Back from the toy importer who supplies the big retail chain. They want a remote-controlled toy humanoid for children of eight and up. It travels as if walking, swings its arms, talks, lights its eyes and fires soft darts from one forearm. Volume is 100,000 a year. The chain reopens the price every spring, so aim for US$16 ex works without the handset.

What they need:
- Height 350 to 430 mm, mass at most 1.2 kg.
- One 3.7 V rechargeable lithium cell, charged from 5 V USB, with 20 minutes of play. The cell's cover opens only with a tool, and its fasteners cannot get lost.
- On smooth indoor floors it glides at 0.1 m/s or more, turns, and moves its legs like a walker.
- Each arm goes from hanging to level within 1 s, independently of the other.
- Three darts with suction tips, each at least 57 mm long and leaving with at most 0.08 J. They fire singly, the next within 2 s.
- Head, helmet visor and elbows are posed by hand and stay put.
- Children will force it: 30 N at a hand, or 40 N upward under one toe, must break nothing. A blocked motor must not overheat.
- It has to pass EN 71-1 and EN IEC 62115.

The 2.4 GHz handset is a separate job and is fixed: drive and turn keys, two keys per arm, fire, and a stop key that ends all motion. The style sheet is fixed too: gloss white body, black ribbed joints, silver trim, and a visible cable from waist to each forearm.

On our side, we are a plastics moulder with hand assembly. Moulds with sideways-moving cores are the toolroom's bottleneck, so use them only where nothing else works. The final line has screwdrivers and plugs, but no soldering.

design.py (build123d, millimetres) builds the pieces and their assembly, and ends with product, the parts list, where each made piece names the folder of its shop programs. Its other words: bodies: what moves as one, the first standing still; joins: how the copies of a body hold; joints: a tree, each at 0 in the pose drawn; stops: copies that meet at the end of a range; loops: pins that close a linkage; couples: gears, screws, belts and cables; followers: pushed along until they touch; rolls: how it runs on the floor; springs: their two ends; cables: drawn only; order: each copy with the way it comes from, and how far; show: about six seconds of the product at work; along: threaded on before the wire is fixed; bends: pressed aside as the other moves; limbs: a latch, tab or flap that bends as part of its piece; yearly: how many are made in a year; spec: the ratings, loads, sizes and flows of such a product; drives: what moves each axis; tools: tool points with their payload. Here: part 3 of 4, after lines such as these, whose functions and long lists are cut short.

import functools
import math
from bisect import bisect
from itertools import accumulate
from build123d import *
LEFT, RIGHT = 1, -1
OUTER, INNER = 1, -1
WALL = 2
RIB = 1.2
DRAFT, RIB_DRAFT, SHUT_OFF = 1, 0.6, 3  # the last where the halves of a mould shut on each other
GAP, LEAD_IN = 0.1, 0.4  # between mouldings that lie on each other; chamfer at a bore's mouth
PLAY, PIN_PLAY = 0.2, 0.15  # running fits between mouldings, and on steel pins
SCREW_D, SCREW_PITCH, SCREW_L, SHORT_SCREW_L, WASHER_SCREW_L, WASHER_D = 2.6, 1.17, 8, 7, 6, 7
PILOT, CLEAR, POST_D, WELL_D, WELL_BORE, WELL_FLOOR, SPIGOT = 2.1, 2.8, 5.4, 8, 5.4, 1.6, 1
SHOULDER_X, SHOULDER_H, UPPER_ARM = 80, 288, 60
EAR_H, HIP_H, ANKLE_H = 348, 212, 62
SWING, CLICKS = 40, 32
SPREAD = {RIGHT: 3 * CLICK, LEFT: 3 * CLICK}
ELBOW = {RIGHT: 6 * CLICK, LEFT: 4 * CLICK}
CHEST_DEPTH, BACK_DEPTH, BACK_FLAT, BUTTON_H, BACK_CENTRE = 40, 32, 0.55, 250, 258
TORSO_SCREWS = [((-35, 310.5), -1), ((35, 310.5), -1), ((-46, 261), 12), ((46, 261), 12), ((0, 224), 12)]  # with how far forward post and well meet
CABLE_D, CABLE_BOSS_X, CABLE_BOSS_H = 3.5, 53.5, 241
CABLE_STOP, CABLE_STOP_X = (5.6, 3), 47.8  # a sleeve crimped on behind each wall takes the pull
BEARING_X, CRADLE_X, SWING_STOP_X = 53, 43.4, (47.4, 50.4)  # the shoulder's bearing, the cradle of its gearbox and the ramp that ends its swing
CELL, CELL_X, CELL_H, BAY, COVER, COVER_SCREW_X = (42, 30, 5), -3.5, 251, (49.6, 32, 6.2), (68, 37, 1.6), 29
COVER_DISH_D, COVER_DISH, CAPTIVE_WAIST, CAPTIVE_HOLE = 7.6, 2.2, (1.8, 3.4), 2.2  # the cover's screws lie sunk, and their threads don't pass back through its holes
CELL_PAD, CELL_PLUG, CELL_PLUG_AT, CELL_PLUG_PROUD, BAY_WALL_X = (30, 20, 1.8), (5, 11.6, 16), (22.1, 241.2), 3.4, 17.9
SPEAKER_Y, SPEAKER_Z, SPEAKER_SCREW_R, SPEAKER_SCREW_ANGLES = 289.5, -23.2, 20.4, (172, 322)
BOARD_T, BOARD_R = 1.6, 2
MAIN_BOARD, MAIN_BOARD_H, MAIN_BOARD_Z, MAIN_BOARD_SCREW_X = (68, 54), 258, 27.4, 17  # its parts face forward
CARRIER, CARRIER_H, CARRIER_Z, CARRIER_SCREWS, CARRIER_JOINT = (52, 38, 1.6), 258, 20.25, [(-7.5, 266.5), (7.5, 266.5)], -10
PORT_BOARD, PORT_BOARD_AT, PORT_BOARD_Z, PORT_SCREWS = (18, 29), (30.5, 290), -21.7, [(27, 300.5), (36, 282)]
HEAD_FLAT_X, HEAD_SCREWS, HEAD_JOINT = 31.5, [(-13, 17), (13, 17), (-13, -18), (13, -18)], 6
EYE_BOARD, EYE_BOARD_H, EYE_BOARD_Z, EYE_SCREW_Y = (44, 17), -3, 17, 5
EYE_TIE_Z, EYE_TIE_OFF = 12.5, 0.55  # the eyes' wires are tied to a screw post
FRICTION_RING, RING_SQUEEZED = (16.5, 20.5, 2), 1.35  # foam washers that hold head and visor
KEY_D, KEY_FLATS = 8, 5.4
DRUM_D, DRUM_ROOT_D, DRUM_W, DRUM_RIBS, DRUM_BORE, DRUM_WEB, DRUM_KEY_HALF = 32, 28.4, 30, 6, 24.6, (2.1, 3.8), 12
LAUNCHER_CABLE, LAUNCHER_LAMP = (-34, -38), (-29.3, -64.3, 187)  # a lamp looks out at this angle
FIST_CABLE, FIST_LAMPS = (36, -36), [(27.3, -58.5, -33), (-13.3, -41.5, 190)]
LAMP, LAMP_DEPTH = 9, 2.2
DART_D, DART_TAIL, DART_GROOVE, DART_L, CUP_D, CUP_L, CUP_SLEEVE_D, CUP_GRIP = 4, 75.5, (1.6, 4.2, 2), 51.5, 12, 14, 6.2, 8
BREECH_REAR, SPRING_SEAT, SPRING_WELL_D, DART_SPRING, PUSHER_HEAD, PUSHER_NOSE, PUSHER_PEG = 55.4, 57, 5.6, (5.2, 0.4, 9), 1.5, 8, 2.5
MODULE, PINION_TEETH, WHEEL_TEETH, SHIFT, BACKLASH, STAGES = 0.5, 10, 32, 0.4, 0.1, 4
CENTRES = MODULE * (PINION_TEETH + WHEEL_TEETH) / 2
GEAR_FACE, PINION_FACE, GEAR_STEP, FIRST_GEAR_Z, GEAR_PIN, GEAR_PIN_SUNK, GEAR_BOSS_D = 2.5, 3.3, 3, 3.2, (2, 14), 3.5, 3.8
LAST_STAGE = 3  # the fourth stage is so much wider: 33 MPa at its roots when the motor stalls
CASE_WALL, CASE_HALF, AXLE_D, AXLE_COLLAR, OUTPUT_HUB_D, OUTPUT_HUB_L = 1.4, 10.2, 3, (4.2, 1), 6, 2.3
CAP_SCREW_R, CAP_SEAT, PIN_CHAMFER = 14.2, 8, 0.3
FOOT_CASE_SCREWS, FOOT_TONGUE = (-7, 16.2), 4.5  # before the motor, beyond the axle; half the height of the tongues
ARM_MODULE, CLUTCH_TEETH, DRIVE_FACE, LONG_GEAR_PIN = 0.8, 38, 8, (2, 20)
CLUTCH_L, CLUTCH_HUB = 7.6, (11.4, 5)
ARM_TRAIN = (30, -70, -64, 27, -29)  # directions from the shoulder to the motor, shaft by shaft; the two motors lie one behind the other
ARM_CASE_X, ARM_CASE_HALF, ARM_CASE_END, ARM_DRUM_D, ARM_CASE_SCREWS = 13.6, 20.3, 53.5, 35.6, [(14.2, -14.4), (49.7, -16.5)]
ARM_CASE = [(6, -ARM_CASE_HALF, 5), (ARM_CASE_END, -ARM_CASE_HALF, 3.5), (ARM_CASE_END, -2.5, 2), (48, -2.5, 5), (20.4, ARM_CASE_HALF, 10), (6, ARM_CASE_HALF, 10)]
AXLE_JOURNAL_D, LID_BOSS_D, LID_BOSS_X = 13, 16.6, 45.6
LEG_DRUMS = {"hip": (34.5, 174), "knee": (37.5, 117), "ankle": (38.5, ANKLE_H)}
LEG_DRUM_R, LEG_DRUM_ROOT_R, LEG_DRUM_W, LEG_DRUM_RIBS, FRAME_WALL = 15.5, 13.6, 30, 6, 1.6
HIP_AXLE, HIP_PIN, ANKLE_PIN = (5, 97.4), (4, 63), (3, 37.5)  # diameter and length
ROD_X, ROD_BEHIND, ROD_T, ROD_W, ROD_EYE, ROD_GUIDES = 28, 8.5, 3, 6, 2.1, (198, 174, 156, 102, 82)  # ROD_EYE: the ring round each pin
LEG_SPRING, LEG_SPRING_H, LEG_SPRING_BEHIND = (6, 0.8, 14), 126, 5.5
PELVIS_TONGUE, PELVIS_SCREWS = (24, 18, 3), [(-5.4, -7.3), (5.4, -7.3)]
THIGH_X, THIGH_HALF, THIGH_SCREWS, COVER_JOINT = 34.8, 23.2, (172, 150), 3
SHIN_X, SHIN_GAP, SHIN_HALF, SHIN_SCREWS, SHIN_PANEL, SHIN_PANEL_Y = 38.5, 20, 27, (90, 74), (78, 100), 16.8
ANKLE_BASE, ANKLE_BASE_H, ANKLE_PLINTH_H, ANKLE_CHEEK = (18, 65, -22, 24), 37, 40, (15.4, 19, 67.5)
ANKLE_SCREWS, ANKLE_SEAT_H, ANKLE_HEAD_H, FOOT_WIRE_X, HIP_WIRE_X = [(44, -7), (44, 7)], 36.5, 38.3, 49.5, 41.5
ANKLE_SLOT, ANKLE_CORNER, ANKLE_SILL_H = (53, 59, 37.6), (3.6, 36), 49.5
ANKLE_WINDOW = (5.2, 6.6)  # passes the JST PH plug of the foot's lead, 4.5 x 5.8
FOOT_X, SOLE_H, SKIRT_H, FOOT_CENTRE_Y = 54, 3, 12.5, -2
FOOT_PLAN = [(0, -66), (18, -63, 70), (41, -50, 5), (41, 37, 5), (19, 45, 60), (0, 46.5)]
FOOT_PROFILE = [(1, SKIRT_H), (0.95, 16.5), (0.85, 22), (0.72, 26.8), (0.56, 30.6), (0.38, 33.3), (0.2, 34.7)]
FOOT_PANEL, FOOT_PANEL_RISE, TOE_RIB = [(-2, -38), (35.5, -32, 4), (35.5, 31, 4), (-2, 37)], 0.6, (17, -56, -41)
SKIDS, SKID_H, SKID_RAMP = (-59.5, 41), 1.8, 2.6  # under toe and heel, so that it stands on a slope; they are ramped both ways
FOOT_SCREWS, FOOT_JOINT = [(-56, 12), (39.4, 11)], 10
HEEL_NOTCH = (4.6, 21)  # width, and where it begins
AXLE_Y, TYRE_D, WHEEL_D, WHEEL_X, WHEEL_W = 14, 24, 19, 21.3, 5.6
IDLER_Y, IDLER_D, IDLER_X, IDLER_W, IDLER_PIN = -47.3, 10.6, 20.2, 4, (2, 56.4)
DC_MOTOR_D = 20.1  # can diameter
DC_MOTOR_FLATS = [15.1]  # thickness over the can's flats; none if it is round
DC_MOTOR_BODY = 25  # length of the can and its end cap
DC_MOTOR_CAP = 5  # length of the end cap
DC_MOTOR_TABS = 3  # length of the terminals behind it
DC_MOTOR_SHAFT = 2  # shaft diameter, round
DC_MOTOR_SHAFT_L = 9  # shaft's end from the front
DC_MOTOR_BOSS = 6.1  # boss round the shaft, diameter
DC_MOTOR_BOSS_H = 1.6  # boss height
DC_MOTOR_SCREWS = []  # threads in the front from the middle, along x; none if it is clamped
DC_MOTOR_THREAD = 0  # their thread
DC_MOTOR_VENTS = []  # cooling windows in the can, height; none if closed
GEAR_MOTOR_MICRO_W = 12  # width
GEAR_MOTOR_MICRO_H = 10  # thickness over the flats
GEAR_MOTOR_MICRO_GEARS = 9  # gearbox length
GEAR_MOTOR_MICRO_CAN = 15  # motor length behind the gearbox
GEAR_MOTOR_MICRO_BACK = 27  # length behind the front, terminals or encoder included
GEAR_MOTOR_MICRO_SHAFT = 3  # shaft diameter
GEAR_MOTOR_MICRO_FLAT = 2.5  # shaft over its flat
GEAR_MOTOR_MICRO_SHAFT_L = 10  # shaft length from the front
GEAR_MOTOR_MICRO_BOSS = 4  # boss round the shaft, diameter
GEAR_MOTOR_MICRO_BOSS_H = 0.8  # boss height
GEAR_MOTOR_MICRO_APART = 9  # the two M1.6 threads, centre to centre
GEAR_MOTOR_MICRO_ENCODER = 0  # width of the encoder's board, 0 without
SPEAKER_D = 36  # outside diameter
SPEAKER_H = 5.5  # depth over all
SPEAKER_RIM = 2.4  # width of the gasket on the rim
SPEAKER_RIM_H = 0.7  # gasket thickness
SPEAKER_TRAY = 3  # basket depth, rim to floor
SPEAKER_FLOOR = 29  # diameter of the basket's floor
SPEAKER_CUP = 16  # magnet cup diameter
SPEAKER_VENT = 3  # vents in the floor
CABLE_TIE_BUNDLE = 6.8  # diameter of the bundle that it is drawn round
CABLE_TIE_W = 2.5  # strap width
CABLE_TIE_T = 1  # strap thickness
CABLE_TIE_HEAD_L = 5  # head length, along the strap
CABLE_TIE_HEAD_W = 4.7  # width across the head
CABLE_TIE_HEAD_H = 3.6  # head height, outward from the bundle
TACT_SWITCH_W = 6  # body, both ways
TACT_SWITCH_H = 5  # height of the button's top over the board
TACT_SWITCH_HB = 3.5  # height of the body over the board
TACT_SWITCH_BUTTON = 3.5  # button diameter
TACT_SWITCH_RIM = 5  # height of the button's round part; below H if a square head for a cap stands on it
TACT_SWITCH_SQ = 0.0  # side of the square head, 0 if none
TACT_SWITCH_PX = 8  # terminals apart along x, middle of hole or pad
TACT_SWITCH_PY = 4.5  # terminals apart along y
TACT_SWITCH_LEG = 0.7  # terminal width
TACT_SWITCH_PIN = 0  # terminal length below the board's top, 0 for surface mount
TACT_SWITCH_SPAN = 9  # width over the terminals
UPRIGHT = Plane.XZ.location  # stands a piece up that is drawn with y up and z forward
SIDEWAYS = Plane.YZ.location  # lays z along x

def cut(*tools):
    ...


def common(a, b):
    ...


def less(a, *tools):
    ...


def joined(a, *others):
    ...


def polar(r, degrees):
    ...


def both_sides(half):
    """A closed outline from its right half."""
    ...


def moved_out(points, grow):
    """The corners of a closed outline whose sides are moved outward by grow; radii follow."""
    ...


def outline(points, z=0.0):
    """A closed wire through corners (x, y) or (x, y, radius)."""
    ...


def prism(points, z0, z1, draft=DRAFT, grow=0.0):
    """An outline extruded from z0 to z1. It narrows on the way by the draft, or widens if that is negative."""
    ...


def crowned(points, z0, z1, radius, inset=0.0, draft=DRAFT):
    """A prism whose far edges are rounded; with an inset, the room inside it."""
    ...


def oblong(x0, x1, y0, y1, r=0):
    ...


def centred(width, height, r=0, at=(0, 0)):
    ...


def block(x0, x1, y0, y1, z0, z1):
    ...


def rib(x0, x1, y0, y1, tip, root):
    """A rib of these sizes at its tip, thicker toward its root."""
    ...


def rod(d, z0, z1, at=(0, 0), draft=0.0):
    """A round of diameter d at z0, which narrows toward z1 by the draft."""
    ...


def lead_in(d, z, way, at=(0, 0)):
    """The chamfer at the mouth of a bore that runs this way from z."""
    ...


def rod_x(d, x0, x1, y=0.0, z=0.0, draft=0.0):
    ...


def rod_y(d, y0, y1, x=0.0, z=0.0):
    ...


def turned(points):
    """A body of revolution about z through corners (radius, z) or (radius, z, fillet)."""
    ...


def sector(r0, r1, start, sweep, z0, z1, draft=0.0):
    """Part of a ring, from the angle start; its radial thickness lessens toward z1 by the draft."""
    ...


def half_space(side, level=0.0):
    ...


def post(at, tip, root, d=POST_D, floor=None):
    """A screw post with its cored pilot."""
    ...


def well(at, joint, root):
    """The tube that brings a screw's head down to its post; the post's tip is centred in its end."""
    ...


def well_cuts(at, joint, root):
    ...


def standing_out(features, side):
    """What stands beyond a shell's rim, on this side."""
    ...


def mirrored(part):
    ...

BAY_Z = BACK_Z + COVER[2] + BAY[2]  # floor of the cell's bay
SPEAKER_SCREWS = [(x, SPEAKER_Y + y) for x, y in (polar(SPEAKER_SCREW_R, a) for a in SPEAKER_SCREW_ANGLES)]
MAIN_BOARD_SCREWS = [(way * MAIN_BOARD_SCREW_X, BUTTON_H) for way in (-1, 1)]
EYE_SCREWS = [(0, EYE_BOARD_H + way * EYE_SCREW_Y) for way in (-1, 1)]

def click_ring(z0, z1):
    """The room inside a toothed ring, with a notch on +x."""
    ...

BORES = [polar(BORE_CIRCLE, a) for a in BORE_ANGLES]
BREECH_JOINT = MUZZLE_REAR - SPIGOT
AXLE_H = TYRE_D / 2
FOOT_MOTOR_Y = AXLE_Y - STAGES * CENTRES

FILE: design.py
@functools.cache
def foot_skin(side, inset=0.0):
    """Half a foot: an upright skirt, and a shell that rises to the ankle."""
    plan = moved_out(both_sides(FOOT_PLAN), -inset)[: len(FOOT_PLAN)]

    def section(share, z):
        return outline([(side * x * share, FOOT_CENTRE_Y + (y - FOOT_CENTRE_Y) * share, *[radius * share for radius in r]) for x, y, *r in plan], z)

    dome = Solid.make_loft([section(share, z - inset * (0.4 if share == 1 else 1 - 0.3 * share**3)) for share, z in FOOT_PROFILE])
    skirt = Solid.make_loft([section(1, 0), section(1, SKIRT_H - 0.4 * inset)], ruled=True)
    return common(joined(dome, skirt), SIDEWAYS * prism(oblong(-80, 80, SOLE_H + inset, FOOT_PROFILE[-1][1] - inset - GAP), 0, side * 50, RIB_DRAFT))


def foot_notches(side):
    """Openings in the sole for wheels, gearbox and idlers, and the way for the motor's lead."""
    wheel, idler = TYRE_D / 2 - 1, IDLER_D / 2 + 0.6
    spans = [(AXLE_Y - wheel, AXLE_Y + wheel, WHEEL_X + WHEEL_W + 0.6), (IDLER_Y - idler, IDLER_Y + idler, IDLER_X + IDLER_W + PLAY)]
    spans.append((FOOT_MOTOR_Y - 12, AXLE_Y, FOOT_LID_Z + CASE_WALL + 0.4 if side == OUTER else DC_MOTOR_BODY + 2.4))
    holes = [SIDEWAYS * prism(oblong(a, b, 0, SOLE_H + WALL + 0.9), -side, side * reach) for a, b, reach in spans]
    return holes + ([SIDEWAYS * prism(oblong(-2.4, 2.4, 30, 40), 1, FOOT_WIRE_X - FOOT_X - 2)] if side == INNER else [])


def ankle_pilots():
    return [rod(PILOT, ANKLE_HEAD_H - SCREW_L - 0.6, ANKLE_SEAT_H + 1, (x - FOOT_X, y)) for x, y in ANKLE_SCREWS]


def heel_notch():
    """The rear screw's well is opened where it would leave the heel in a feather edge."""
    y, z = FOOT_SCREWS[1]
    return SIDEWAYS * prism(oblong(y, y + 10, z - HEEL_NOTCH[0] / 2, z + HEEL_NOTCH[0] / 2), -HEEL_NOTCH[1], -45, -RIB_DRAFT)

def foot_shell(side):
    add(foot_skin(side))
    add(common(foot_skin(side, -FOOT_PANEL_RISE), prism([(side * x, *rest) for x, *rest in FOOT_PANEL], SKIRT_H + 2, 40, 0)))  # raised instep
    x, toe, instep = TOE_RIB
    add(common(foot_skin(side, -0.7), prism(oblong(side * (x - 1.5), side * (x + 1.5), toe, instep, 1.2), SKIRT_H + 2, 40, 0)))
    if side == OUTER:
        add([SIDEWAYS * prism([(y - 1, SKID_H), (y + 1, SKID_H), (y + 1 + SKID_RAMP, SOLE_H + GAP), (y + 1 + SKID_RAMP, SOLE_H + 1), (y - 1 - SKID_RAMP, SOLE_H + 1), (y - 1 - SKID_RAMP, SOLE_H + GAP)], 0, 5) for y in SKIDS])
    else:
        add([SIDEWAYS * prism(oblong(y - 2.8, y + 2.8, 32.6, ANKLE_SEAT_H), 0, x - FOOT_X - 3, RIB_DRAFT) for x, y in ANKLE_SCREWS])  # seats of the ankle
    fixings = [post(at, FOOT_JOINT, 45, floor=FOOT_JOINT + 14) if side == OUTER else well(at, FOOT_JOINT, -45) for at in FOOT_SCREWS]
    width, inside = FOOT_LID_Z + CASE_WALL, list(fixings)
    for y, depth, beside in ((FOOT_MOTOR_Y - CAP_SCREW_R + 1, width, CAP_SEAT + 5), (AXLE_Y + FOOT_CASE_SCREWS[1] + 3, width + SPIGOT, GAP)):  # bulkheads that stand on the gearbox's tongues
        notch = prism(oblong(y - 3, y + 4, AXLE_H - FOOT_TONGUE - PLAY, AXLE_H + FOOT_TONGUE), 0, depth + GAP if side == OUTER else -beside, RIB_DRAFT)
        wall = less(rib(y, y + RIB, 0, 40, 0, side * 45), notch)
        inside.append(rib(y - 1, FOOT_SCREWS[1][0] - 3, AXLE_H - RIB / 2, AXLE_H + RIB / 2, -GAP, -45) if side == INNER and y > 0 else wall)
    if side == OUTER:  # end stop of the gearbox
        inside.append(rib(FOOT_MOTOR_Y + FOOT_CASE[-1][0] + PLAY, FOOT_SCREWS[1][0] - 2, AXLE_H - 2, AXLE_H + 0.4, FOOT_JOINT + SPIGOT + 0.4, 45))
    else:  # under the ankle's seats
        inside += [rib(y - 2.6, y + 2.6, ANKLE_HEAD_H - SCREW_L - 1.4, 40, x - FOOT_X + 2.8, -45) for x, y in ANKLE_SCREWS]
    inside.append(rib(IDLER_Y - 2.2, IDLER_Y + 2.2, 0, IDLER_D / 2 + 2.2, side * (IDLER_X + IDLER_W + PLAY), side * 45))  # bearing of the idlers
    cut(less(foot_skin(side, WALL), *[SIDEWAYS * feature for feature in inside]))
    cut(*foot_notches(side), rod_x(IDLER_PIN[0] + PLAY + GAP, side * IDLER_X, side * (IDLER_PIN[1] / 2 + 0.4), IDLER_Y, IDLER_D / 2, RIB_DRAFT))
    if side == INNER:
        add([SIDEWAYS * feature for feature in standing_out(fixings, OUTER)])
        cut(heel_notch())
        cut(*ankle_pilots(), *[SIDEWAYS * tool for at in FOOT_SCREWS for tool in well_cuts(at, FOOT_JOINT, -45)])


@functools.cache
def make_left_foot_outer():
    with BuildPart() as shell:
        foot_shell(OUTER)
    return shell.part


@functools.cache
def make_left_foot_inner():
    with BuildPart() as shell:
        foot_shell(INNER)
    return shell.part


def make_right_foot_outer():
    return mirrored(make_left_foot_outer())


def make_right_foot_inner():
    return mirrored(make_left_foot_inner())


def ankle_base(inset=0.0):
    base = prism(oblong(*ANKLE_BASE, 2.5), ANKLE_BASE_H - inset, 18, -3, -inset - 0.8)
    return joined(base, prism(oblong(*ANKLE_BASE, 2.5), ANKLE_BASE_H - inset, ANKLE_PLINTH_H - inset, 3, -inset - 1.4) if not inset else prism(oblong(*ANKLE_BASE, 2.5), ANKLE_BASE_H - inset, ANKLE_PLINTH_H - inset, 3, -inset - 1.6))


def under_ankle():
    """The instep that the ankle bracket stands on."""
    return [Pos(FOOT_X, 0, 0) * foot_skin(side, -FOOT_PANEL_RISE - GAP) for side in (OUTER, INNER)]


def ankle_slot():
    """Beside the arches."""
    return prism(oblong(*ANKLE_SLOT[:2], ANKLE_BASE[2] - 4, ANKLE_BASE[2] + 5), 30, ANKLE_SLOT[2])


def ankle_corners(grow=0.0):
    """The notches in the base's two front corners."""
    size, floor = ANKLE_CORNER
    return [prism(centred(2 * size, 2 * size, 0.4, (x, ANKLE_BASE[2])), floor - grow, ANKLE_PLINTH_H + 1, -DRAFT, grow + 0.8) for x in ANKLE_BASE[:2]]


def ankle_pin_holes(way):
    x = LEG_DRUMS["ankle"][0]
    return [rod_x(ANKLE_PIN[0] - 0.04, x + way * (ANKLE_CHEEK[0] - 1), x + way * (ANKLE_CHEEK[1] + 1), y, ANKLE_H) for y in (0, ROD_BEHIND)]


@functools.cache
def make_left_ankle():
    x, (inner, outer, top) = LEG_DRUMS["ankle"][0], ANKLE_CHEEK
    with BuildPart() as ankle:
        add(ankle_base())
        for radius, proud, ends in ((19, 0.8, (ANKLE_BASE[0] + 3, ANKLE_BASE[1] - 3)), (16, 1.6, (x - 6.5, x + 5))):  # arches on its front; the small one ends square, not in feather edges
            add(common(rod_y(2 * radius, ANKLE_BASE[2] - proud, ANKLE_BASE[2] + 3, x + 2, ANKLE_BASE_H - 17.5), block(*ends, -30, 0, 19.5, 50)))
        add(prism(oblong(x - outer, x + outer, -13, 13, 1), ANKLE_PLINTH_H, ANKLE_H - LEG_DRUM_R - PLAY, RIB_DRAFT))
        for way in (-1, 1):
            cheek = prism(oblong(x + way * inner, x + way * outer, -13, 13, 1), ANKLE_PLINTH_H, top, RIB_DRAFT)
            add(common(cheek, SIDEWAYS * prism([(-14, 30), (14, 30), (14, top, 3), (-9, top, 6), (-14, top - 12)], 0, 80, 0)))
        sill = SIDEWAYS * prism([(-16.5, ANKLE_PLINTH_H), (-10, ANKLE_PLINTH_H), (-10, ANKLE_SILL_H), (-13.2, ANKLE_SILL_H)], 0, 80, 0)
        add(common(sill, prism(oblong(x - inner - 0.5, x + inner + 0.5, -20, 0), ANKLE_PLINTH_H, ANKLE_SILL_H, RIB_DRAFT)))  # sloping sill before the drum
        cut(prism(oblong(x - inner, x + inner, -11.2, 11.2), ANKLE_PLINTH_H, ANKLE_H - 10, -RIB_DRAFT))
        cut(less(ankle_base(WALL), *ankle_corners(WALL - GAP), *[rod(WELL_D, ANKLE_SEAT_H, ANKLE_PLINTH_H, at) for at in ANKLE_SCREWS]))
        cut(*under_ankle(), *ankle_corners(), ankle_slot())
        cut(prism(centred(*ANKLE_WINDOW, 0.5, (FOOT_WIRE_X, 0)), ANKLE_PLINTH_H + GAP, 30, -DRAFT), *[rod(d, h, ANKLE_PLINTH_H + 1, at) for at in ANKLE_SCREWS for d, h in ((CLEAR, 30), (WELL_BORE, ANKLE_HEAD_H))])
        cut(*ankle_pin_holes(-1), *ankle_pin_holes(1))
    return ankle.part


def make_right_ankle():
    return mirrored(make_left_ankle())


# ---------------------------------------------------------------- Gearboxes
# The motor's face is z = 0, and the train lies one level higher at each stage. A foot's runs along +x from the motor; an arm's bends, and ends on the origin.

FOOT_AXLE_L, FOOT_NOSE = 53, WHEEL_X - PLAY


def gear_z(stage):
    return FIRST_GEAR_Z + stage * GEAR_STEP


def shafts(steps):
    """The centres of a train, from one end: each step is a distance and a direction."""
    spots = [(0, 0)]
    for step in steps:
        spots.append(tuple(a + b for a, b in zip(spots[-1], polar(*step))))
    return spots


WIDE_FACE, AXLE_COLLAR_Z = GEAR_FACE + LAST_STAGE, gear_z(STAGES - 1)
GEAR_LENGTHS = [GEAR_FACE + PINION_FACE, GEAR_FACE + PINION_FACE, WIDE_FACE + PINION_FACE, WIDE_FACE + DRIVE_FACE]
GEAR_PINS = [*[(max(gear_z(k) - GEAR_PIN_SUNK, 0.9), GEAR_PIN[1]) for k in range(STAGES - 1)], (gear_z(STAGES - 1) - GEAR_PIN_SUNK, LONG_GEAR_PIN[1])]  # foot and length; each is shut in between blind holes of case and lid
FOOT_SHAFTS = shafts([(CENTRES, 0)] * STAGES)
ARM_SHAFTS = shafts(zip([ARM_MODULE * (PINION_TEETH + CLUTCH_TEETH) / 2, *[CENTRES] * STAGES], ARM_TRAIN))[::-1]
FOOT_LID_Z = CLUTCH_Z = gear_z(2) + GEAR_LENGTHS[2] + PLAY
ARM_LID_Z, CLUTCH_X = CLUTCH_Z + CLUTCH_L + PLAY, ARM_CASE_X + CLUTCH_Z
FOOT_CASE = [(-17.4, FOOT_TONGUE, 2), (-11.8, FOOT_TONGUE), (-11.8, CASE_HALF, 5), *[(STAGES * CENTRES + x, *rest) for x, *rest in ((4.5, CASE_HALF, 8), (11, FOOT_TONGUE), (20.7, FOOT_TONGUE, 0.5))]]  # one side of it
FOOT_LID_SCREWS = [(FOOT_CASE_SCREWS[0], 0), (STAGES * CENTRES + FOOT_CASE_SCREWS[1], 0)]


def teeth(count, shift, module=MODULE):
    """An involute gear's face, 20 degrees, with a tooth on +x."""
    angle, pitch = math.radians(20), module * count / 2
    base, root, tip = pitch * math.cos(angle), pitch - module * (1.25 - shift), pitch + module * min(1 + shift, 1.2)

    def flank(k, way, r):
        roll = math.acos(min(base / r, 1))
        half = (math.pi / 2 + 2 * shift * math.tan(angle) - BACKLASH / module) / count + math.tan(angle) - angle - math.tan(roll) + roll
        return polar(r, 360 * k / count + way * math.degrees(half))

    radii, edges = (root, (root + tip) / 2, tip), []
    for k in range(count):
        edges.append(Edge.make_three_point_arc(*[flank(k, -1, r) for r in radii]))
        edges.append(Edge.make_line(flank(k, -1, tip), flank(k, 1, tip)))
        edges.append(Edge.make_three_point_arc(*[flank(k, 1, r) for r in radii[::-1]]))
        edges.append(Edge.make_line(flank(k, 1, root), flank(k + 1, -1, root)))
    return Face(Wire(edges))


def in_mesh(spots, last_teeth, last_turn):
    """How far each gear of a train is turned, from the motor's pinion on, so that its teeth lie in the gaps of the next."""
    turns, count = [last_turn], last_teeth
    for (x0, y0), (x1, y1) in reversed(list(zip(spots, spots[1:]))):
        line = math.degrees(math.atan2(y1 - y0, x1 - x0))
        turns.insert(0, (line - (180 - (line + 180 - turns[0]) * count) / PINION_TEETH) % (360 / PINION_TEETH))
        count = WHEEL_TEETH
    return turns


PINION_Z = FIRST_GEAR_Z - 0.5


def make_pinion():
    """Pressed on the motor's 2 mm shaft until that stands on the floor of its bore."""
    floor = DC_MOTOR_SHAFT_L - PINION_Z
    with BuildPart() as pinion:
        extrude(teeth(PINION_TEETH, SHIFT), GEAR_FACE + 1.5)
        add(rod(4, GEAR_FACE + 1.5, floor + 1, draft=RIB_DRAFT))
        cut(rod(DC_MOTOR_SHAFT - 0.04, 0, floor), lead_in(DC_MOTOR_SHAFT - 0.04, 0, 1))
    return pinion.part


def gear_mouth(grow=0.0):
    """Leads a gear onto its pin."""
    return rod(GEAR_PIN[0] + 0.9 + 2 * grow, 0, 1.1, draft=20)


def compound_gear(length, face=GEAR_FACE, module=MODULE):
    with BuildPart() as gear:
        extrude(teeth(WHEEL_TEETH, -SHIFT), face)
        extrude(teeth(PINION_TEETH, SHIFT, module), length)
        cut(rod(GEAR_PIN[0] + PIN_PLAY, 0, length), gear_mouth(), sector(3.6, 5.8, 0, 360, 0, face - 1.5, 4))
    return gear.part


def make_compound_gear():
    return compound_gear(GEAR_LENGTHS[0])


def make_last_gear():
    return compound_gear(GEAR_LENGTHS[2])


def make_drive_gear():
    return compound_gear(GEAR_LENGTHS[3], WIDE_FACE, ARM_MODULE)


def make_output_gear():
    """Pressed on the wheel axle's knurl, up to its collar."""
    with BuildPart() as gear:
        extrude(teeth(WHEEL_TEETH, -SHIFT), WIDE_FACE)
        add(rod(OUTPUT_HUB_D, WIDE_FACE, WIDE_FACE + OUTPUT_HUB_L))  # journal in the lid
        cut(rod(AXLE_D - 0.06, 0, 10), rod(AXLE_COLLAR[0] + PLAY, 0, AXLE_COLLAR[1]), lead_in(AXLE_D - 0.06, AXLE_COLLAR[1], 1), sector(3.8, 5.8, 0, 360, 0, WIDE_FACE - 2, 3))
    return gear.part


def make_clutch_gear():
    """The last wheel of an arm's train, with the toothed ring of the shoulder's clutch in it."""
    d, long = CLUTCH_HUB
    with BuildPart() as gear:
        extrude(teeth(CLUTCH_TEETH, -SHIFT, ARM_MODULE), CLUTCH_L)
        add([rod(d, 0, LEAD_IN - long), rod(d, LEAD_IN - long, -long, draft=45)])
        cut(click_ring(WALL, CLUTCH_L), rod(KEY_D + PLAY + GAP, -long, WALL), lead_in(KEY_D + PLAY + GAP, WALL, -1))
    return gear.part


def pin_bosses(pins):
    """Each stays 0.27 clear of the teeth that pass it."""
    return [rod(GEAR_BOSS_D, gear_z(k) - GAP, CASE_WALL, at, -RIB_DRAFT) for k, at in enumerate(pins)]


def pin_holes(pins):
    return [rod(GEAR_PIN[0] + 0.05, GEAR_PINS[k][0], gear_z(k), at) for k, at in enumerate(pins)]


def motor_seat(x, y):
    add([post((x + way * CAP_SCREW_R, y), -CAP_SEAT, 0) for way in (-1, 1)])
    cut(rod(DC_MOTOR_BOSS + PLAY, 0, CASE_WALL, (x, y)), lead_in(DC_MOTOR_BOSS + PLAY, 0, 1, (x, y)))  # centres the 130 motor's boss


def lid_sockets(screws, top, grow=0.0):
    """The tips of the case's posts centre the lid in them."""
    return [rod(POST_D + GAP + 2 * grow, top, top + SPIGOT + grow, at) for at in screws]


def lid_features(pins, screws, top):
    for k, at in enumerate(pins):
        mouth, end = min(gear_z(k) + GEAR_LENGTHS[k] + PLAY, top), sum(GEAR_PINS[k]) + PLAY
        if top - mouth > 1:
            add(rod(4.4, top, mouth, at, RIB_DRAFT))
        else:
            mouth = top
            add(rod(4.4, top + CASE_WALL, end + 1, at, DRAFT))
        cut(rod(GEAR_PIN[0] + 0.05, mouth, end, at), lead_in(GEAR_PIN[0] + 0.05, mouth, 1, at))
        if top - end > 4:
            cut(rod(2.2, top + CASE_WALL, end + 1.5, at, RIB_DRAFT))
    add([rod(POST_D + 2, top + CASE_WALL, top + CASE_WALL + SPIGOT, at, DRAFT) for at in screws])
    cut(*lid_sockets(screws, top), *[rod(CLEAR, top, top + CASE_WALL + SPIGOT, at) for at in screws])


def foot_case_outline():
    return [*FOOT_CASE, *[(x, -y, *r) for x, y, *r in FOOT_CASE[::-1]]]


def nose_bore():
    return rod(AXLE_D + 1, CASE_WALL, 4 - FOOT_NOSE, FOOT_SHAFTS[-1], RIB_DRAFT)


def make_foot_gear_case():
    top, axle, pins, rear = FOOT_LID_Z, FOOT_SHAFTS[-1], FOOT_SHAFTS[1:-1], FOOT_LID_SCREWS[1]
    with BuildPart() as case:
        add(prism(foot_case_outline(), 0, top, RIB_DRAFT))
        web = less(rib(rear[0], rear[0] + 8, -5, 5, top, CASE_WALL), rod(4, 0, top, rear))
        posts = [post(at, top + SPIGOT, CASE_WALL) for at in FOOT_LID_SCREWS]
        room = [(x, y, max([1, *r])) for x, y, *r in moved_out(foot_case_outline(), -CASE_WALL + GAP)]
        cut(less(crowned(room, top, CASE_WALL, CASE_WALL / 2, draft=RIB_DRAFT), *posts, web, *pin_bosses(pins)))
        add([common(tube, half_space(1, top)) for tube in posts])
        add(rod(7, 0, -FOOT_NOSE, axle, RIB_DRAFT))  # far bearing of the axle
        cut(rod(AXLE_D + PIN_PLAY, 0, -FOOT_NOSE, axle), nose_bore(), *pin_holes(pins))
        motor_seat(*FOOT_SHAFTS[0])
    return case.part


def make_foot_gear_lid():
    top, axle = FOOT_LID_Z, FOOT_SHAFTS[-1]
    with BuildPart() as lid:
        add(prism(foot_case_outline(), top, top + CASE_WALL, DRAFT, -0.2))
        add(rod(OUTPUT_HUB_D + 3, top + CASE_WALL, FOOT_NOSE, axle, DRAFT))  # takes the axle's end play
        cut(rod(OUTPUT_HUB_D + PIN_PLAY, top, FOOT_NOSE, axle))
        lid_features(FOOT_SHAFTS[1:-1], FOOT_LID_SCREWS, top)
    return lid.part


def arm_case_body(inset=0.0):
    """The tray of the train, and the shallow drum round the clutch."""
    tray = crowned(ARM_CASE, ARM_LID_Z, 0, 1.5 * CASE_WALL, inset, RIB_DRAFT) if inset else prism(ARM_CASE, ARM_LID_Z, 0, RIB_DRAFT)
    return joined(tray, rod(ARM_DRUM_D - 2 * inset, ARM_LID_Z, CLUTCH_Z - PLAY - CASE_WALL + inset, draft=RIB_DRAFT))


def over_cap_lug():
    """The room above the lug that the motor's cap is screwed to; the wall behind it leans the other way."""
    x, y = ARM_SHAFTS[0]
    return prism(oblong(x, ARM_CASE_END + 9, y - 4.6, y + 4.6), ARM_LID_Z, CASE_WALL - 0.3)


def clutch_bore():
    return rod(CLUTCH_HUB[0] + PLAY, CLUTCH_Z - CLUTCH_HUB[1], CLUTCH_Z, draft=-RIB_DRAFT)


def make_arm_gear_case():
    top, (x, y), pins = ARM_LID_Z, ARM_SHAFTS[0], ARM_SHAFTS[1:-1]
    with BuildPart() as case:
        add(arm_case_body())
        add(rod(CLUTCH_HUB[0] + 3, CLUTCH_Z - 1, CLUTCH_Z - CLUTCH_HUB[1], draft=RIB_DRAFT))  # bearing of the clutch gear
        add([prism(oblong(x, x + CAP_SCREW_R + 3.2, y - 3.6, y + 3.6, 2), CASE_WALL, 0), common(rib(ARM_CASE_END - 1, ARM_CASE_END + GAP, y - 6, y + 6, top, 0), over_cap_lug())])  # lug for the motor's cap
        floor, (u, v) = top + SPIGOT - SCREW_L - 0.6, ARM_CASE_SCREWS[0]
        posts = [Pos(*at) * Rot(0, 0, -90) * post((0, 0), top + SPIGOT, CASE_WALL, floor=floor) for at in ARM_CASE_SCREWS]
        cut(less(arm_case_body(CASE_WALL), *posts, rib(u - RIB / 2, u + RIB / 2, v - 1.6, v - 8, top, CASE_WALL), *pin_bosses(pins)))
        add([common(tube, half_space(1, top)) for tube in posts])
        cut(*[rod(POST_D - 2, 0, floor - 3, at, DRAFT) for at in ARM_CASE_SCREWS])  # the posts are cored from below
        cut(clutch_bore(), *pin_holes(pins))
        motor_seat(x, y)
    return case.part


def make_arm_gear_lid():
    top, end = ARM_LID_Z, LID_BOSS_X - ARM_CASE_X
    with BuildPart() as lid:
        add([prism(ARM_CASE, top, top + CASE_WALL), rod(ARM_DRUM_D, top, top + CASE_WALL, draft=DRAFT)])
        add([rod(LID_BOSS_D, top, end), rod(LID_BOSS_D + 2.4, top, CRADLE_X - ARM_CASE_X - PLAY, draft=DRAFT)])  # lies in the torso's cradle
        cut(rod(AXLE_JOURNAL_D + PLAY, top, end, draft=-RIB_DRAFT), lead_in(AXLE_JOURNAL_D + PLAY, end, -1))
        lid_features(ARM_SHAFTS[1:-1], ARM_CASE_SCREWS, top)
    return lid.part


def can(z0, z1, grow=0.0, draft=0.0):
    """The section of a 130 motor."""
    return common(rod(DC_MOTOR_D + 2 * grow, z0, z1, draft=draft), prism(centred(40, DC_MOTOR_FLATS[0] + 2 * grow), z0, z1, draft))


def make_motor_cap():
    """It holds the motor by its flats and presses it against the gear case."""
    with BuildPart() as cap:
        add(can(-CAP_SEAT, -DC_MOTOR_BODY - CASE_WALL, 1.45, RIB_DRAFT))
        add(prism(centred(2 * CAP_SCREW_R + 5.8, 7, 2.8), -CAP_SEAT, -CAP_SEAT - WELL_FLOOR))
        cut(can(-CAP_SEAT, -DC_MOTOR_BODY, 0.25, RIB_DRAFT))
        cut(prism(centred(16, 7, 2), -DC_MOTOR_BODY, -DC_MOTOR_BODY - CASE_WALL, 0))  # for the terminals
        cut(*[rod(CLEAR, -CAP_SEAT, -CAP_SEAT - WELL_FLOOR, (way * CAP_SCREW_R, 0)) for way in (-1, 1)])
    return cap.part


def wire_pin(d, length):
    """Steel wire with its ends broken, along z about its middle."""
    with BuildPart() as pin:
        Cylinder(d / 2, length)
        chamfer(pin.edges().filter_by(GeomType.CIRCLE), PIN_CHAMFER)
    return pin.part


def make_wheel_axle():
    with BuildPart() as axle:
        add(wire_pin(AXLE_D, FOOT_AXLE_L))
        add(rod(AXLE_COLLAR[0], AXLE_COLLAR_Z, AXLE_COLLAR_Z + AXLE_COLLAR[1]))
    return axle.part


def make_idler_axle():
    return wire_pin(*IDLER_PIN)


def make_hip_axle():
    return wire_pin(*HIP_AXLE)


def make_hip_pin():
    return wire_pin(*HIP_PIN)


def make_ankle_pin():
    return wire_pin(*ANKLE_PIN)


def make_wheel():
    r = WHEEL_D / 2
    with BuildPart() as wheel:
        add(turned([(0, 0), (r + 1, 0), (r + 1, 0.9), (r, 0.9), (r - 0.05, WHEEL_W, 0.3), (0, WHEEL_W)]))
        add(rod(5.6, WHEEL_W, WHEEL_W + 0.6, draft=DRAFT))
        cut(sector(3.4, r - 1.4, 0, 360, WHEEL_W, 1.6, DRAFT), rod(AXLE_D - 0.04, 0, FOOT_AXLE_L / 2 - WHEEL_X), lead_in(AXLE_D - 0.04, 0, 1))  # tight on the axle's knurl, and down on its end
    return wheel.part


def make_tyre():
    with BuildPart() as tyre:
        add(turned([(WHEEL_D / 2 - 0.2, 0.9), (TYRE_D / 2, 0.9, 0.8), (TYRE_D / 2, WHEEL_W, 0.8), (WHEEL_D / 2 - 0.25, WHEEL_W)]))
    return tyre.part


def make_idler():
    with BuildPart() as idler:
        add(turned([(0, 0), (IDLER_D / 2, 0, 0.8), (IDLER_D / 2, IDLER_W, 0.8), (0, IDLER_W)]))
        cut(rod(IDLER_PIN[0] - 0.06, 0, IDLER_W), lead_in(IDLER_PIN[0] - 0.06, 0, 1))
    return idler.part


# ---------------------------------------------------------------- Boards

MAIN_BOARD_HOLES = [(x, y - MAIN_BOARD_H) for x, y in MAIN_BOARD_SCREWS]
PORT_BOARD_HOLES = [(PORT_BOARD_AT[0] - x, y - PORT_BOARD_AT[1]) for x, y in PORT_SCREWS]  # it faces the rear
EYE_BOARD_HOLES = [(0, y - EYE_BOARD_H) for _, y in EYE_SCREWS]


def bare_board(size, holes):
    with BuildPart() as board:
        with BuildSketch():
            RectangleRounded(*size, BOARD_R)
            with Locations(*holes):
                Circle(CLEAR / 2, mode=Mode.SUBTRACT)
        extrude(amount=BOARD_T)
    return board.part


def make_main_board():
    return bare_board(MAIN_BOARD, MAIN_BOARD_HOLES)


def make_port_board():
    return bare_board(PORT_BOARD, PORT_BOARD_HOLES)


def make_eye_board():
    return bare_board(EYE_BOARD, EYE_BOARD_HOLES)


# ---------------------------------------------------------------- Bought parts


def tapping_screw(length, head_d, flange=0.0):
    r = SCREW_D / 2
    with BuildPart() as screw:
        washer = [(head_d / 2, 0), (head_d / 2, flange), (2.45, flange)] if flange else [(head_d / 2, 0)]
        add(turned([(0, -length), (0.25, -length), (r, 2.1 - length), (r, 0), *washer, (2.45, 2.15, 1.1), (0, 2.15)]))
        with Locations((0, 0, 2.15)):  # cross recess
            Box(2.6, 0.6, 2.2, mode=Mode.SUBTRACT)
            Box(0.6, 2.6, 2.2, mode=Mode.SUBTRACT)
    return screw.part


def make_screw():
    return tapping_screw(SCREW_L, 4.9)


def make_short_screw():
    return tapping_screw(SHORT_SCREW_L, 4.9)


def make_washer_screw():
    return tapping_screw(WASHER_SCREW_L, WASHER_D, 0.6)


def make_captive_screw():
    """The shank is relieved under the head."""
    d, long = CAPTIVE_WAIST
    with BuildPart() as screw:
        add(make_screw())
        cut(sector(d / 2, SCREW_D, 0, 360, 0, -long))
    return screw.part


def dowel(d, length):
    with BuildPart() as pin:
        Cylinder(d / 2, length, align=(Align.CENTER, Align.CENTER, Align.MIN))
        chamfer(pin.edges().filter_by(GeomType.CIRCLE), 0.2)
    return pin.part


def make_gear_pin():
    return dowel(*GEAR_PIN)


def make_long_gear_pin():
    return dowel(*LONG_GEAR_PIN)


def dc_motor_helper(width, top, length):
    with BuildSketch(Plane.XY.offset(top)) as outline:
        Circle(width / 2)
        for flats in DC_MOTOR_FLATS:
            Rectangle(width + 1, flats + width - DC_MOTOR_D, mode=Mode.INTERSECT)
    return extrude(outline.sketch, -length)


def make_dc_motor_motor():
    top = Align.CENTER, Align.CENTER, Align.MAX
    with BuildPart() as motor:
        add(dc_motor_helper(DC_MOTOR_D, 0, DC_MOTOR_BODY - DC_MOTOR_CAP))
        fillet(motor.faces().sort_by(Axis.Z)[-1].edges(), 0.9)  # the can is drawn from sheet
        add(dc_motor_helper(DC_MOTOR_D - 1, DC_MOTOR_CAP - DC_MOTOR_BODY, DC_MOTOR_CAP))  # plastic end cap
        Cylinder(DC_MOTOR_BOSS / 2, DC_MOTOR_BOSS_H, align=(Align.CENTER, Align.CENTER, Align.MIN))
        Cylinder(DC_MOTOR_SHAFT / 2 + 0.02, 2 * DC_MOTOR_BOSS_H + 2, mode=Mode.SUBTRACT)
        with Locations((0, 0, -DC_MOTOR_BODY)):
            Cylinder(DC_MOTOR_BOSS / 2, DC_MOTOR_TABS / 2, align=top)  # rear bearing
        with Locations((-DC_MOTOR_D * 0.33, 0, -DC_MOTOR_BODY), (DC_MOTOR_D * 0.33, 0, -DC_MOTOR_BODY)):
            Box(0.4, DC_MOTOR_D * 0.1, DC_MOTOR_TABS, align=top)  # terminals
        for x in DC_MOTOR_SCREWS:
            with Locations((x, 0, 0)):
                Cylinder(DC_MOTOR_THREAD / 2, 6, mode=Mode.SUBTRACT)
        for high in DC_MOTOR_VENTS:
            with Locations((0, DC_MOTOR_D / 2, -high), (0, -DC_MOTOR_D / 2, -high)):
                Box(DC_MOTOR_D * 0.35, 4, high, mode=Mode.SUBTRACT)
    return motor.part


def make_dc_motor_shaft():
    with BuildPart() as shaft:
        with Locations((0, 0, -DC_MOTOR_BOSS_H - 0.9)):
            Cylinder(DC_MOTOR_SHAFT / 2, DC_MOTOR_SHAFT_L + DC_MOTOR_BOSS_H + 0.9, align=(Align.CENTER, Align.CENTER, Align.MIN))
        chamfer(shaft.edges().group_by(Axis.Z)[-1], 0.2)
    return shaft.part


def make_gear_motor_micro_motor():
    end = -GEAR_MOTOR_MICRO_GEARS - GEAR_MOTOR_MICRO_CAN
    top = Align.CENTER, Align.CENTER, Align.MAX
    with BuildPart() as motor:
        Box(GEAR_MOTOR_MICRO_W, GEAR_MOTOR_MICRO_H, 1.5, align=top)  # front plate
        with Locations((0, 0, -GEAR_MOTOR_MICRO_GEARS + 1)):
            Box(GEAR_MOTOR_MICRO_W, GEAR_MOTOR_MICRO_H, 1, align=top)
        with Locations((GEAR_MOTOR_MICRO_W / 2 - 1.1, 1.1 - GEAR_MOTOR_MICRO_H / 2, -0.5), (1.1 - GEAR_MOTOR_MICRO_W / 2, GEAR_MOTOR_MICRO_H / 2 - 1.1, -0.5)):
            Cylinder(1, GEAR_MOTOR_MICRO_GEARS - 1, align=top)  # posts between the plates
        with Locations((-1.8, -1.8, 0.8 - GEAR_MOTOR_MICRO_GEARS)):
            Cylinder(2.9, 3.2, align=(Align.CENTER, Align.CENTER, Align.MIN))  # a middle gear
        Cylinder(GEAR_MOTOR_MICRO_BOSS / 2, GEAR_MOTOR_MICRO_BOSS_H, align=(Align.CENTER, Align.CENTER, Align.MIN))
        Cylinder(GEAR_MOTOR_MICRO_SHAFT / 2 + 0.03, 4, mode=Mode.SUBTRACT)
        with Locations((-GEAR_MOTOR_MICRO_APART / 2, 0, 0), (GEAR_MOTOR_MICRO_APART / 2, 0, 0)):
            Cylinder(0.8, 4, mode=Mode.SUBTRACT)
        with BuildSketch(Plane.XY.offset(-GEAR_MOTOR_MICRO_GEARS)):
            Circle(GEAR_MOTOR_MICRO_W / 2)
            Rectangle(GEAR_MOTOR_MICRO_W + 1, GEAR_MOTOR_MICRO_H, mode=Mode.INTERSECT)
        extrude(amount=-GEAR_MOTOR_MICRO_CAN)
        with Locations((0, 0, end)):
            Cylinder(2.5, 1, align=top)  # rear bearing
        with Locations((-4, 0, end), (4, 0, end)):
            Box(0.4, 1.8, 3, align=top)  # terminals
        if GEAR_MOTOR_MICRO_ENCODER:
            with Locations((0, 0, end - 2)):
                Box(GEAR_MOTOR_MICRO_ENCODER, GEAR_MOTOR_MICRO_H, 1, align=top)
                Cylinder(0.5, 4, align=top)
            with Locations((0, 0, -GEAR_MOTOR_MICRO_BACK)):
                Cylinder(3.8, 3, align=(Align.CENTER, Align.CENTER, Align.MIN))  # magnet on the motor's rear shaft
    return motor.part


def make_gear_motor_micro_shaft():
    with BuildPart() as shaft:
        with Locations((0, 0, -4.5)):
            Cylinder(GEAR_MOTOR_MICRO_SHAFT / 2, GEAR_MOTOR_MICRO_SHAFT_L + 4.5, align=(Align.CENTER, Align.CENTER, Align.MIN))
        with Locations((0, GEAR_MOTOR_MICRO_FLAT - GEAR_MOTOR_MICRO_SHAFT / 2, GEAR_MOTOR_MICRO_BOSS_H + 0.2)):
            Box(GEAR_MOTOR_MICRO_SHAFT, GEAR_MOTOR_MICRO_SHAFT, GEAR_MOTOR_MICRO_SHAFT_L, align=(Align.CENTER, Align.MIN, Align.MIN), mode=Mode.SUBTRACT)
        with BuildSketch(Plane.XY.offset(-4.5)):
            Circle(3.3)
            with PolarLocations(3.5, 22):
                Rectangle(0.9, 0.5)  # teeth of the last gear
        extrude(amount=2.8)
    return shaft.part


def make_speaker_basket():
    a, b, g = SPEAKER_D / 2 - SPEAKER_RIM - 0.8, SPEAKER_FLOOR / 2, -SPEAKER_RIM_H
    with BuildPart() as basket:
        with BuildSketch(Plane.XZ):  # 0.5 mm sheet, pressed to a tray with a flat rim
            with BuildLine():
                Polyline((0, -SPEAKER_TRAY), (b, -SPEAKER_TRAY), (a, g), (SPEAKER_D / 2, g), (SPEAKER_D / 2, g - 0.5), (a + 0.5, g - 0.5), (b + 0.4, -SPEAKER_TRAY - 0.5), (0, -SPEAKER_TRAY - 0.5), close=True)
            make_face()
        revolve(axis=Axis.Z)
        with PolarLocations((SPEAKER_CUP + SPEAKER_FLOOR) / 4, 6):
            Cylinder(SPEAKER_VENT / 2, 100, mode=Mode.SUBTRACT)
        with Locations((0, 0, -SPEAKER_H)):
            Cylinder(SPEAKER_CUP / 2, SPEAKER_H - SPEAKER_TRAY, align=(Align.CENTER, Align.CENTER, Align.MIN))  # the magnet in its cup
        fillet(basket.edges().group_by(Axis.Z)[0], 0.5)
    return basket.part


def make_speaker_cone():
    a, g, c = SPEAKER_D / 2 - SPEAKER_RIM, -SPEAKER_RIM_H, SPEAKER_CUP * 0.36
    roll, low = 0.07 * SPEAKER_D, -SPEAKER_TRAY + 0.6
    with BuildPart() as cone:
        with BuildSketch(Plane.XZ):  # rim, roll, cone and dome: one curve drawn twice, 0.25 mm apart
            with BuildLine():
                for up in (0, 0.25):
                    Line((a - 0.02, g + up), (a - 0.8, g + up))
                    ThreePointArc((a - 0.8, g + up), (a - 0.8 - roll / 2, g + up + 0.1 * roll), (a - 0.8 - roll, g + up))
                    Line((a - 0.8 - roll, g + up), (c, low + up))
                    ThreePointArc((c, low + up), (c / 2, low + up + 0.19 * c), (0, low + up + 0.25 * c))
                Line((a - 0.02, g), (a - 0.02, g + 0.25))
                Line((0, low + 0.25 * c), (0, low + 0.25 * c + 0.25))
            make_face()
        revolve(axis=Axis.Z)
    return cone.part


def make_speaker_gasket():
    with BuildPart() as gasket:
        Cylinder(SPEAKER_D / 2, SPEAKER_RIM_H, align=(Align.CENTER, Align.CENTER, Align.MAX))
        Cylinder(SPEAKER_D / 2 - SPEAKER_RIM, SPEAKER_RIM_H, align=(Align.CENTER, Align.CENTER, Align.MAX), mode=Mode.SUBTRACT)
    return gasket.part


def make_speaker_terminals():
    wide = (SPEAKER_FLOOR - SPEAKER_CUP) / 2 - 0.6
    with BuildPart() as terminals:
        with Locations((0, -(SPEAKER_FLOOR + SPEAKER_CUP) / 4, -SPEAKER_TRAY - 0.5)):
            Box(SPEAKER_CUP * 0.38, wide, 0.6, align=(Align.CENTER, Align.CENTER, Align.MAX))
        with Locations((-SPEAKER_CUP * 0.1, -(SPEAKER_FLOOR + SPEAKER_CUP) / 4, -SPEAKER_TRAY - 1.1), (SPEAKER_CUP * 0.1, -(SPEAKER_FLOOR + SPEAKER_CUP) / 4, -SPEAKER_TRAY - 1.1)):
            Cylinder(min(wide, SPEAKER_CUP * 0.2) * 0.4, 0.2, align=(Align.CENTER, Align.CENTER, Align.MAX))  # solder
    return terminals.part

def make_tact_switch_body():
    side, pin = TACT_SWITCH_W / 2, TACT_SWITCH_PX / 2
    leg = [(side - 0.3, 1), (side - 0.3, 1.3), (side + 0.7, 1.3), (side + 0.7, 0.3), (TACT_SWITCH_SPAN / 2, 0.3), (TACT_SWITCH_SPAN / 2, 0), (side + 0.4, 0), (side + 0.4, 1)]
    if TACT_SWITCH_PIN:  # kinked, so that it holds in the board until it is soldered
        leg = [(side - 0.3, 1), (side - 0.3, 1.3), (pin + 0.15, 1.3), (pin + 0.15, 0), (TACT_SWITCH_SPAN / 2, -1), (pin + 0.15, -2), (pin + 0.1, -TACT_SWITCH_PIN),
               (pin - 0.1, -TACT_SWITCH_PIN), (pin - 0.15, -2), (TACT_SWITCH_SPAN / 2 - 0.3, -1), (pin - 0.15, 0), (pin - 0.15, 1)]
    with BuildPart() as body:
        with Locations((0, 0, (TACT_SWITCH_HB - 0.4) / 2)):
            Box(TACT_SWITCH_W, TACT_SWITCH_W, TACT_SWITCH_HB - 0.4)
        with Locations((0, 0, TACT_SWITCH_HB - 0.2)):
            Box(TACT_SWITCH_W - 0.3, TACT_SWITCH_W - 0.3, 0.4)  # the steel cover
        with Locations(*[(s * 0.38 * TACT_SWITCH_W, t * 0.38 * TACT_SWITCH_W, TACT_SWITCH_HB + 0.1) for s in (-1, 1) for t in (-1, 1)]):
            Cylinder(0.07 * TACT_SWITCH_W, 0.2)  # the pegs that rivet it on
        with Locations((0, 0, TACT_SWITCH_HB)):
            Cylinder(TACT_SWITCH_BUTTON / 2 + 0.1, 2.6, mode=Mode.SUBTRACT)
        for y in (-TACT_SWITCH_PY / 2, TACT_SWITCH_PY / 2):
            with BuildSketch(Plane.XZ.offset(y)):
                with BuildLine():
                    Polyline(*leg, close=True)
                make_face()
                mirror(about=Plane.YZ)
            extrude(amount=TACT_SWITCH_LEG / 2, both=True)
    return body.part


def make_tact_switch_button():
    with BuildPart() as button:
        with Locations((0, 0, TACT_SWITCH_HB - 0.8)):
            Cylinder(TACT_SWITCH_BUTTON / 2, TACT_SWITCH_RIM - TACT_SWITCH_HB + 0.8, align=(Align.CENTER, Align.CENTER, Align.MIN))
        chamfer(button.faces().sort_by(Axis.Z)[-1].edges(), 0.15)
        if TACT_SWITCH_SQ:
            with Locations((0, 0, (TACT_SWITCH_RIM + TACT_SWITCH_H) / 2)):
                Box(TACT_SWITCH_SQ, TACT_SWITCH_SQ, TACT_SWITCH_H - TACT_SWITCH_RIM)  # a cap presses onto it
    return button.part


def make_cell():
    with BuildPart() as cell:
        Box(*CELL, align=(Align.CENTER, Align.CENTER, Align.MIN))
        fillet(cell.edges().filter_by(Axis.X), 1.5)
    return cell.part


def make_cell_pad():
    with BuildPart() as pad:
        Box(*CELL_PAD, align=(Align.CENTER, Align.CENTER, Align.MIN))
    return pad.part


def make_cell_plug():
    """The cell's plug in its socket, which stays in the floor of the bay."""
    wide, long, high = CELL_PLUG
    with BuildPart() as pair:
        add([prism(centred(wide - 1, long - 1), 0, CELL_PLUG_PROUD, 0), prism(centred(wide, long), CELL_PLUG_PROUD - 1, high, 0)])
    return pair.part


def make_cable_stop():
    with BuildPart() as sleeve:
        add(less(rod(CABLE_STOP[0], 0, CABLE_STOP[1]), rod(CABLE_D, 0, CABLE_STOP[1])))
    return sleeve.part


def make_cable_tie():
    r = CABLE_TIE_BUNDLE / 2
    with BuildPart() as tie:
        with Locations((-r - CABLE_TIE_T / 2, 0, -r - CABLE_TIE_HEAD_H / 2)):
            Box(CABLE_TIE_HEAD_L, CABLE_TIE_HEAD_W, CABLE_TIE_HEAD_H)
            fillet(tie.edges().filter_by(Axis.Z), CABLE_TIE_HEAD_L / 5)
            fillet(tie.faces().sort_by(Axis.Z)[0].edges(), CABLE_TIE_T / 3)
            Box(CABLE_TIE_T * 2, CABLE_TIE_W + 0.6, CABLE_TIE_HEAD_H, mode=Mode.SUBTRACT)  # the slot for the tail
            Box(CABLE_TIE_T, CABLE_TIE_W, CABLE_TIE_HEAD_H)  # the tail, cut flush
        with BuildSketch(Plane.XZ):  # the strap leaves the head sideways and comes back down into it
            Circle(r + CABLE_TIE_T)
            with Locations((-(r + CABLE_TIE_T) / 2, -(r + CABLE_TIE_T) / 2)):
                Rectangle(r + CABLE_TIE_T, r + CABLE_TIE_T)
            Circle(r, mode=Mode.SUBTRACT)
            with Locations((-r / 2, -r / 2)):
                Rectangle(r, r, mode=Mode.SUBTRACT)
        extrude(amount=CABLE_TIE_W / 2, both=True)
    return tie.part


def make_lamp():
    with BuildPart() as lamp:
        add([turned([(0, 0), (1.9, 0), (1.9, 1), (1.5, 1), (1.5, 5.15, 1.45), (0, 5.15)]), *[block(way, way * 1.5, -0.25, 0.25, 0, -4) for way in (-1, 1)]])
    return lamp.part


def make_friction_ring():
    with BuildPart() as ring:
        Cylinder(FRICTION_RING[1] / 2, FRICTION_RING[2])
        Hole(FRICTION_RING[0] / 2)
    return ring.part


def coil(outer, wire, length):
    with BuildPart() as spring:
        add(less(rod(outer, 0, length), rod(outer - 2 * wire, 0, length)))
    return spring.part


def make_dart_spring():
    return coil(*DART_SPRING)


def make_leg_spring():
    return coil(*LEG_SPRING)


# ---------------------------------------------------------------- Where everything lies

SIDES, NAME = (RIGHT, LEFT), {RIGHT: "right", LEFT: "left"}
FLIP = Rot(0, 180, 0)


def frame(origin, x, z):
    return Plane(origin, x_dir=x, z_dir=z).location


def raised(angle):
    """Forward, turned up by this angle."""
    forward, up = polar(1, angle)
    return Vector(0, -forward, up)


HEAD, HIPS = Pos(0, 0, EAR_H) * UPRIGHT, Pos(0, 0, HIP_H) * UPRIGHT
SHOULDER = {s: Pos(s * SHOULDER_X, 0, SHOULDER_H) * Rot(-SWING, 0, 0) * UPRIGHT for s in SIDES}
SHOULDER_DRUM = {s: SHOULDER[s] * Rot(0, 0, 90 + 90 * s) for s in SIDES}
UPPER = {s: SHOULDER[s] * Rot(0, 0, s * SPREAD[s]) for s in SIDES}
STEM = {s: UPPER[s] * Pos(0, -UPPER_ARM) * Rot(0, 0, 90) * Rot(90 + 90 * s, 0, 0) for s in SIDES}  # the left elbow is the right one turned over
ELBOW_BLOCK = {s: STEM[s] * Rot(0, 0, 180 + ELBOW[s]) for s in SIDES}
FOREARM = {s: UPPER[s] * Pos(0, -UPPER_ARM) * Rot(0, 0, -s * ELBOW[s]) for s in SIDES}
GUN = FOREARM[RIGHT] * frame((0, 0, 0), (-1, 0, 0), (0, -1, 0))
FOOT = {s: Pos(s * FOOT_X, 0, 0) for s in SIDES}
THIGH = {s: frame((s * THIGH_X, 0, 0), (0, s, 0), (s, 0, 0)) for s in SIDES}
SHIN = {s: frame((s * SHIN_X, 0, 0), (0, s, 0), (s, 0, 0)) for s in SIDES}
GEARBOX = {f"{NAME[s]} foot": (frame((s * FOOT_X, FOOT_MOTOR_Y, AXLE_H), (0, 1, 0), (s, 0, 0)), FOOT_SHAFTS, in_mesh(FOOT_SHAFTS, WHEEL_TEETH, 0)) for s in SIDES}
GEARBOX |= {f"{NAME[s]} shoulder": (frame((s * ARM_CASE_X, 0, SHOULDER_H), (0, 0, -1), (s, 0, 0)), ARM_SHAFTS, in_mesh(ARM_SHAFTS, CLUTCH_TEETH, -s * SWING)) for s in SIDES}
FOOT_BOXES, ARM_BOXES = ([f"{NAME[s]} {kind}" for s in SIDES] for kind in ("foot", "shoulder"))
MAIN = UPRIGHT * Pos(0, MAIN_BOARD_H, MAIN_BOARD_Z - BOARD_T)
PORT = UPRIGHT * Pos(*PORT_BOARD_AT, PORT_BOARD_Z + BOARD_T) * FLIP
EYES = HEAD * Pos(0, EYE_BOARD_H, EYE_BOARD_Z)
EYE_POST = HEAD * Pos(*HEAD_SCREWS[-1], EYE_TIE_Z)
BUTTON = UPRIGHT * Pos(0, BUTTON_H)
CELL_SOCKET = UPRIGHT * Pos(*CELL_PLUG_AT, BAY_Z - CELL_PLUG_PROUD)
SPEAKER = UPRIGHT * Pos(0, SPEAKER_Y, SPEAKER_Z) * FLIP
LAMPS = [FOREARM[s] * Pos(x, y) * Rot(0, 0, angle) * SIDEWAYS for s, (x, y, angle) in ((RIGHT, LAUNCHER_LAMP), *[(LEFT, at) for at in FIST_LAMPS])]
LAMP_SEAT = -WALL - 2 * GAP - LAMP_DEPTH - 2.2
CLICK_SPRINGS = [place[s] * Pos(0, 0, DRUM_WEB[1] + PLAY) for place in (UPPER, STEM) for s in SIDES]
CLICK_SPRINGS += [frame((s * (CLUTCH_X + WALL + PLAY), 0, SHOULDER_H), raised(SWING + 90), (s, 0, 0)) for s in SIDES]
CABLE_ENTRY = {RIGHT: LAUNCHER_CABLE, LEFT: FIST_CABLE}
CABLE_STOPS = [UPRIGHT * Pos(s * CABLE_STOP_X, CABLE_BOSS_H) * Rot(0, -90 * s, 0) for s in SIDES]
CABLE_STOPS += [FOREARM[s] * Pos(x - s * (WALL + PLAY), y) * Rot(0, -90 * s, 0) for s, (x, y) in CABLE_ENTRY.items()]
DARTS = [GUN * Pos(*at, DART_TAIL) for at in BORES]


def from_behind(place, spots, joint):
    """Screws in the wells of a rear shell."""
    return [place * Pos(*at, joint - WELL_FLOOR) * FLIP for at in spots]


SCREWS = {
    "torso": [place for at, joint in TORSO_SCREWS for place in from_behind(UPRIGHT, [at], joint)],
    "carrier": [UPRIGHT * Pos(*at, CARRIER_JOINT + WELL_FLOOR) for at in CARRIER_SCREWS],
    "pelvis": from_behind(HIPS, PELVIS_SCREWS, 0),
    "head": from_behind(HEAD, HEAD_SCREWS, HEAD_JOINT),
    "eye board": from_behind(HEAD, EYE_SCREWS, EYE_BOARD_Z + BOARD_T),
    "breech": from_behind(GUN, [(0, 0)], BREECH_JOINT),
}
WASHER_SCREWS = {"speaker": [UPRIGHT * Pos(*at, SPEAKER_Z + 1.2) for at in SPEAKER_SCREWS]}
SHORT_SCREWS = {"port board": [UPRIGHT * Pos(*at, PORT_BOARD_Z + BOARD_T) for at in PORT_SCREWS], "main board": [UPRIGHT * Pos(*at, MAIN_BOARD_Z) for at in MAIN_BOARD_SCREWS]}
for box, (place, spots, _) in GEARBOX.items():
    screws, top = (FOOT_LID_SCREWS, FOOT_LID_Z) if box in FOOT_BOXES else (ARM_CASE_SCREWS, ARM_LID_Z)
    SCREWS[f"{box} lid"] = [place * Pos(*at, top + CASE_WALL + SPIGOT) for at in screws]
    SCREWS[f"{box} cap"] = from_behind(place * Pos(*spots[0]), [(-CAP_SCREW_R, 0), (CAP_SCREW_R, 0)], -CAP_SEAT)
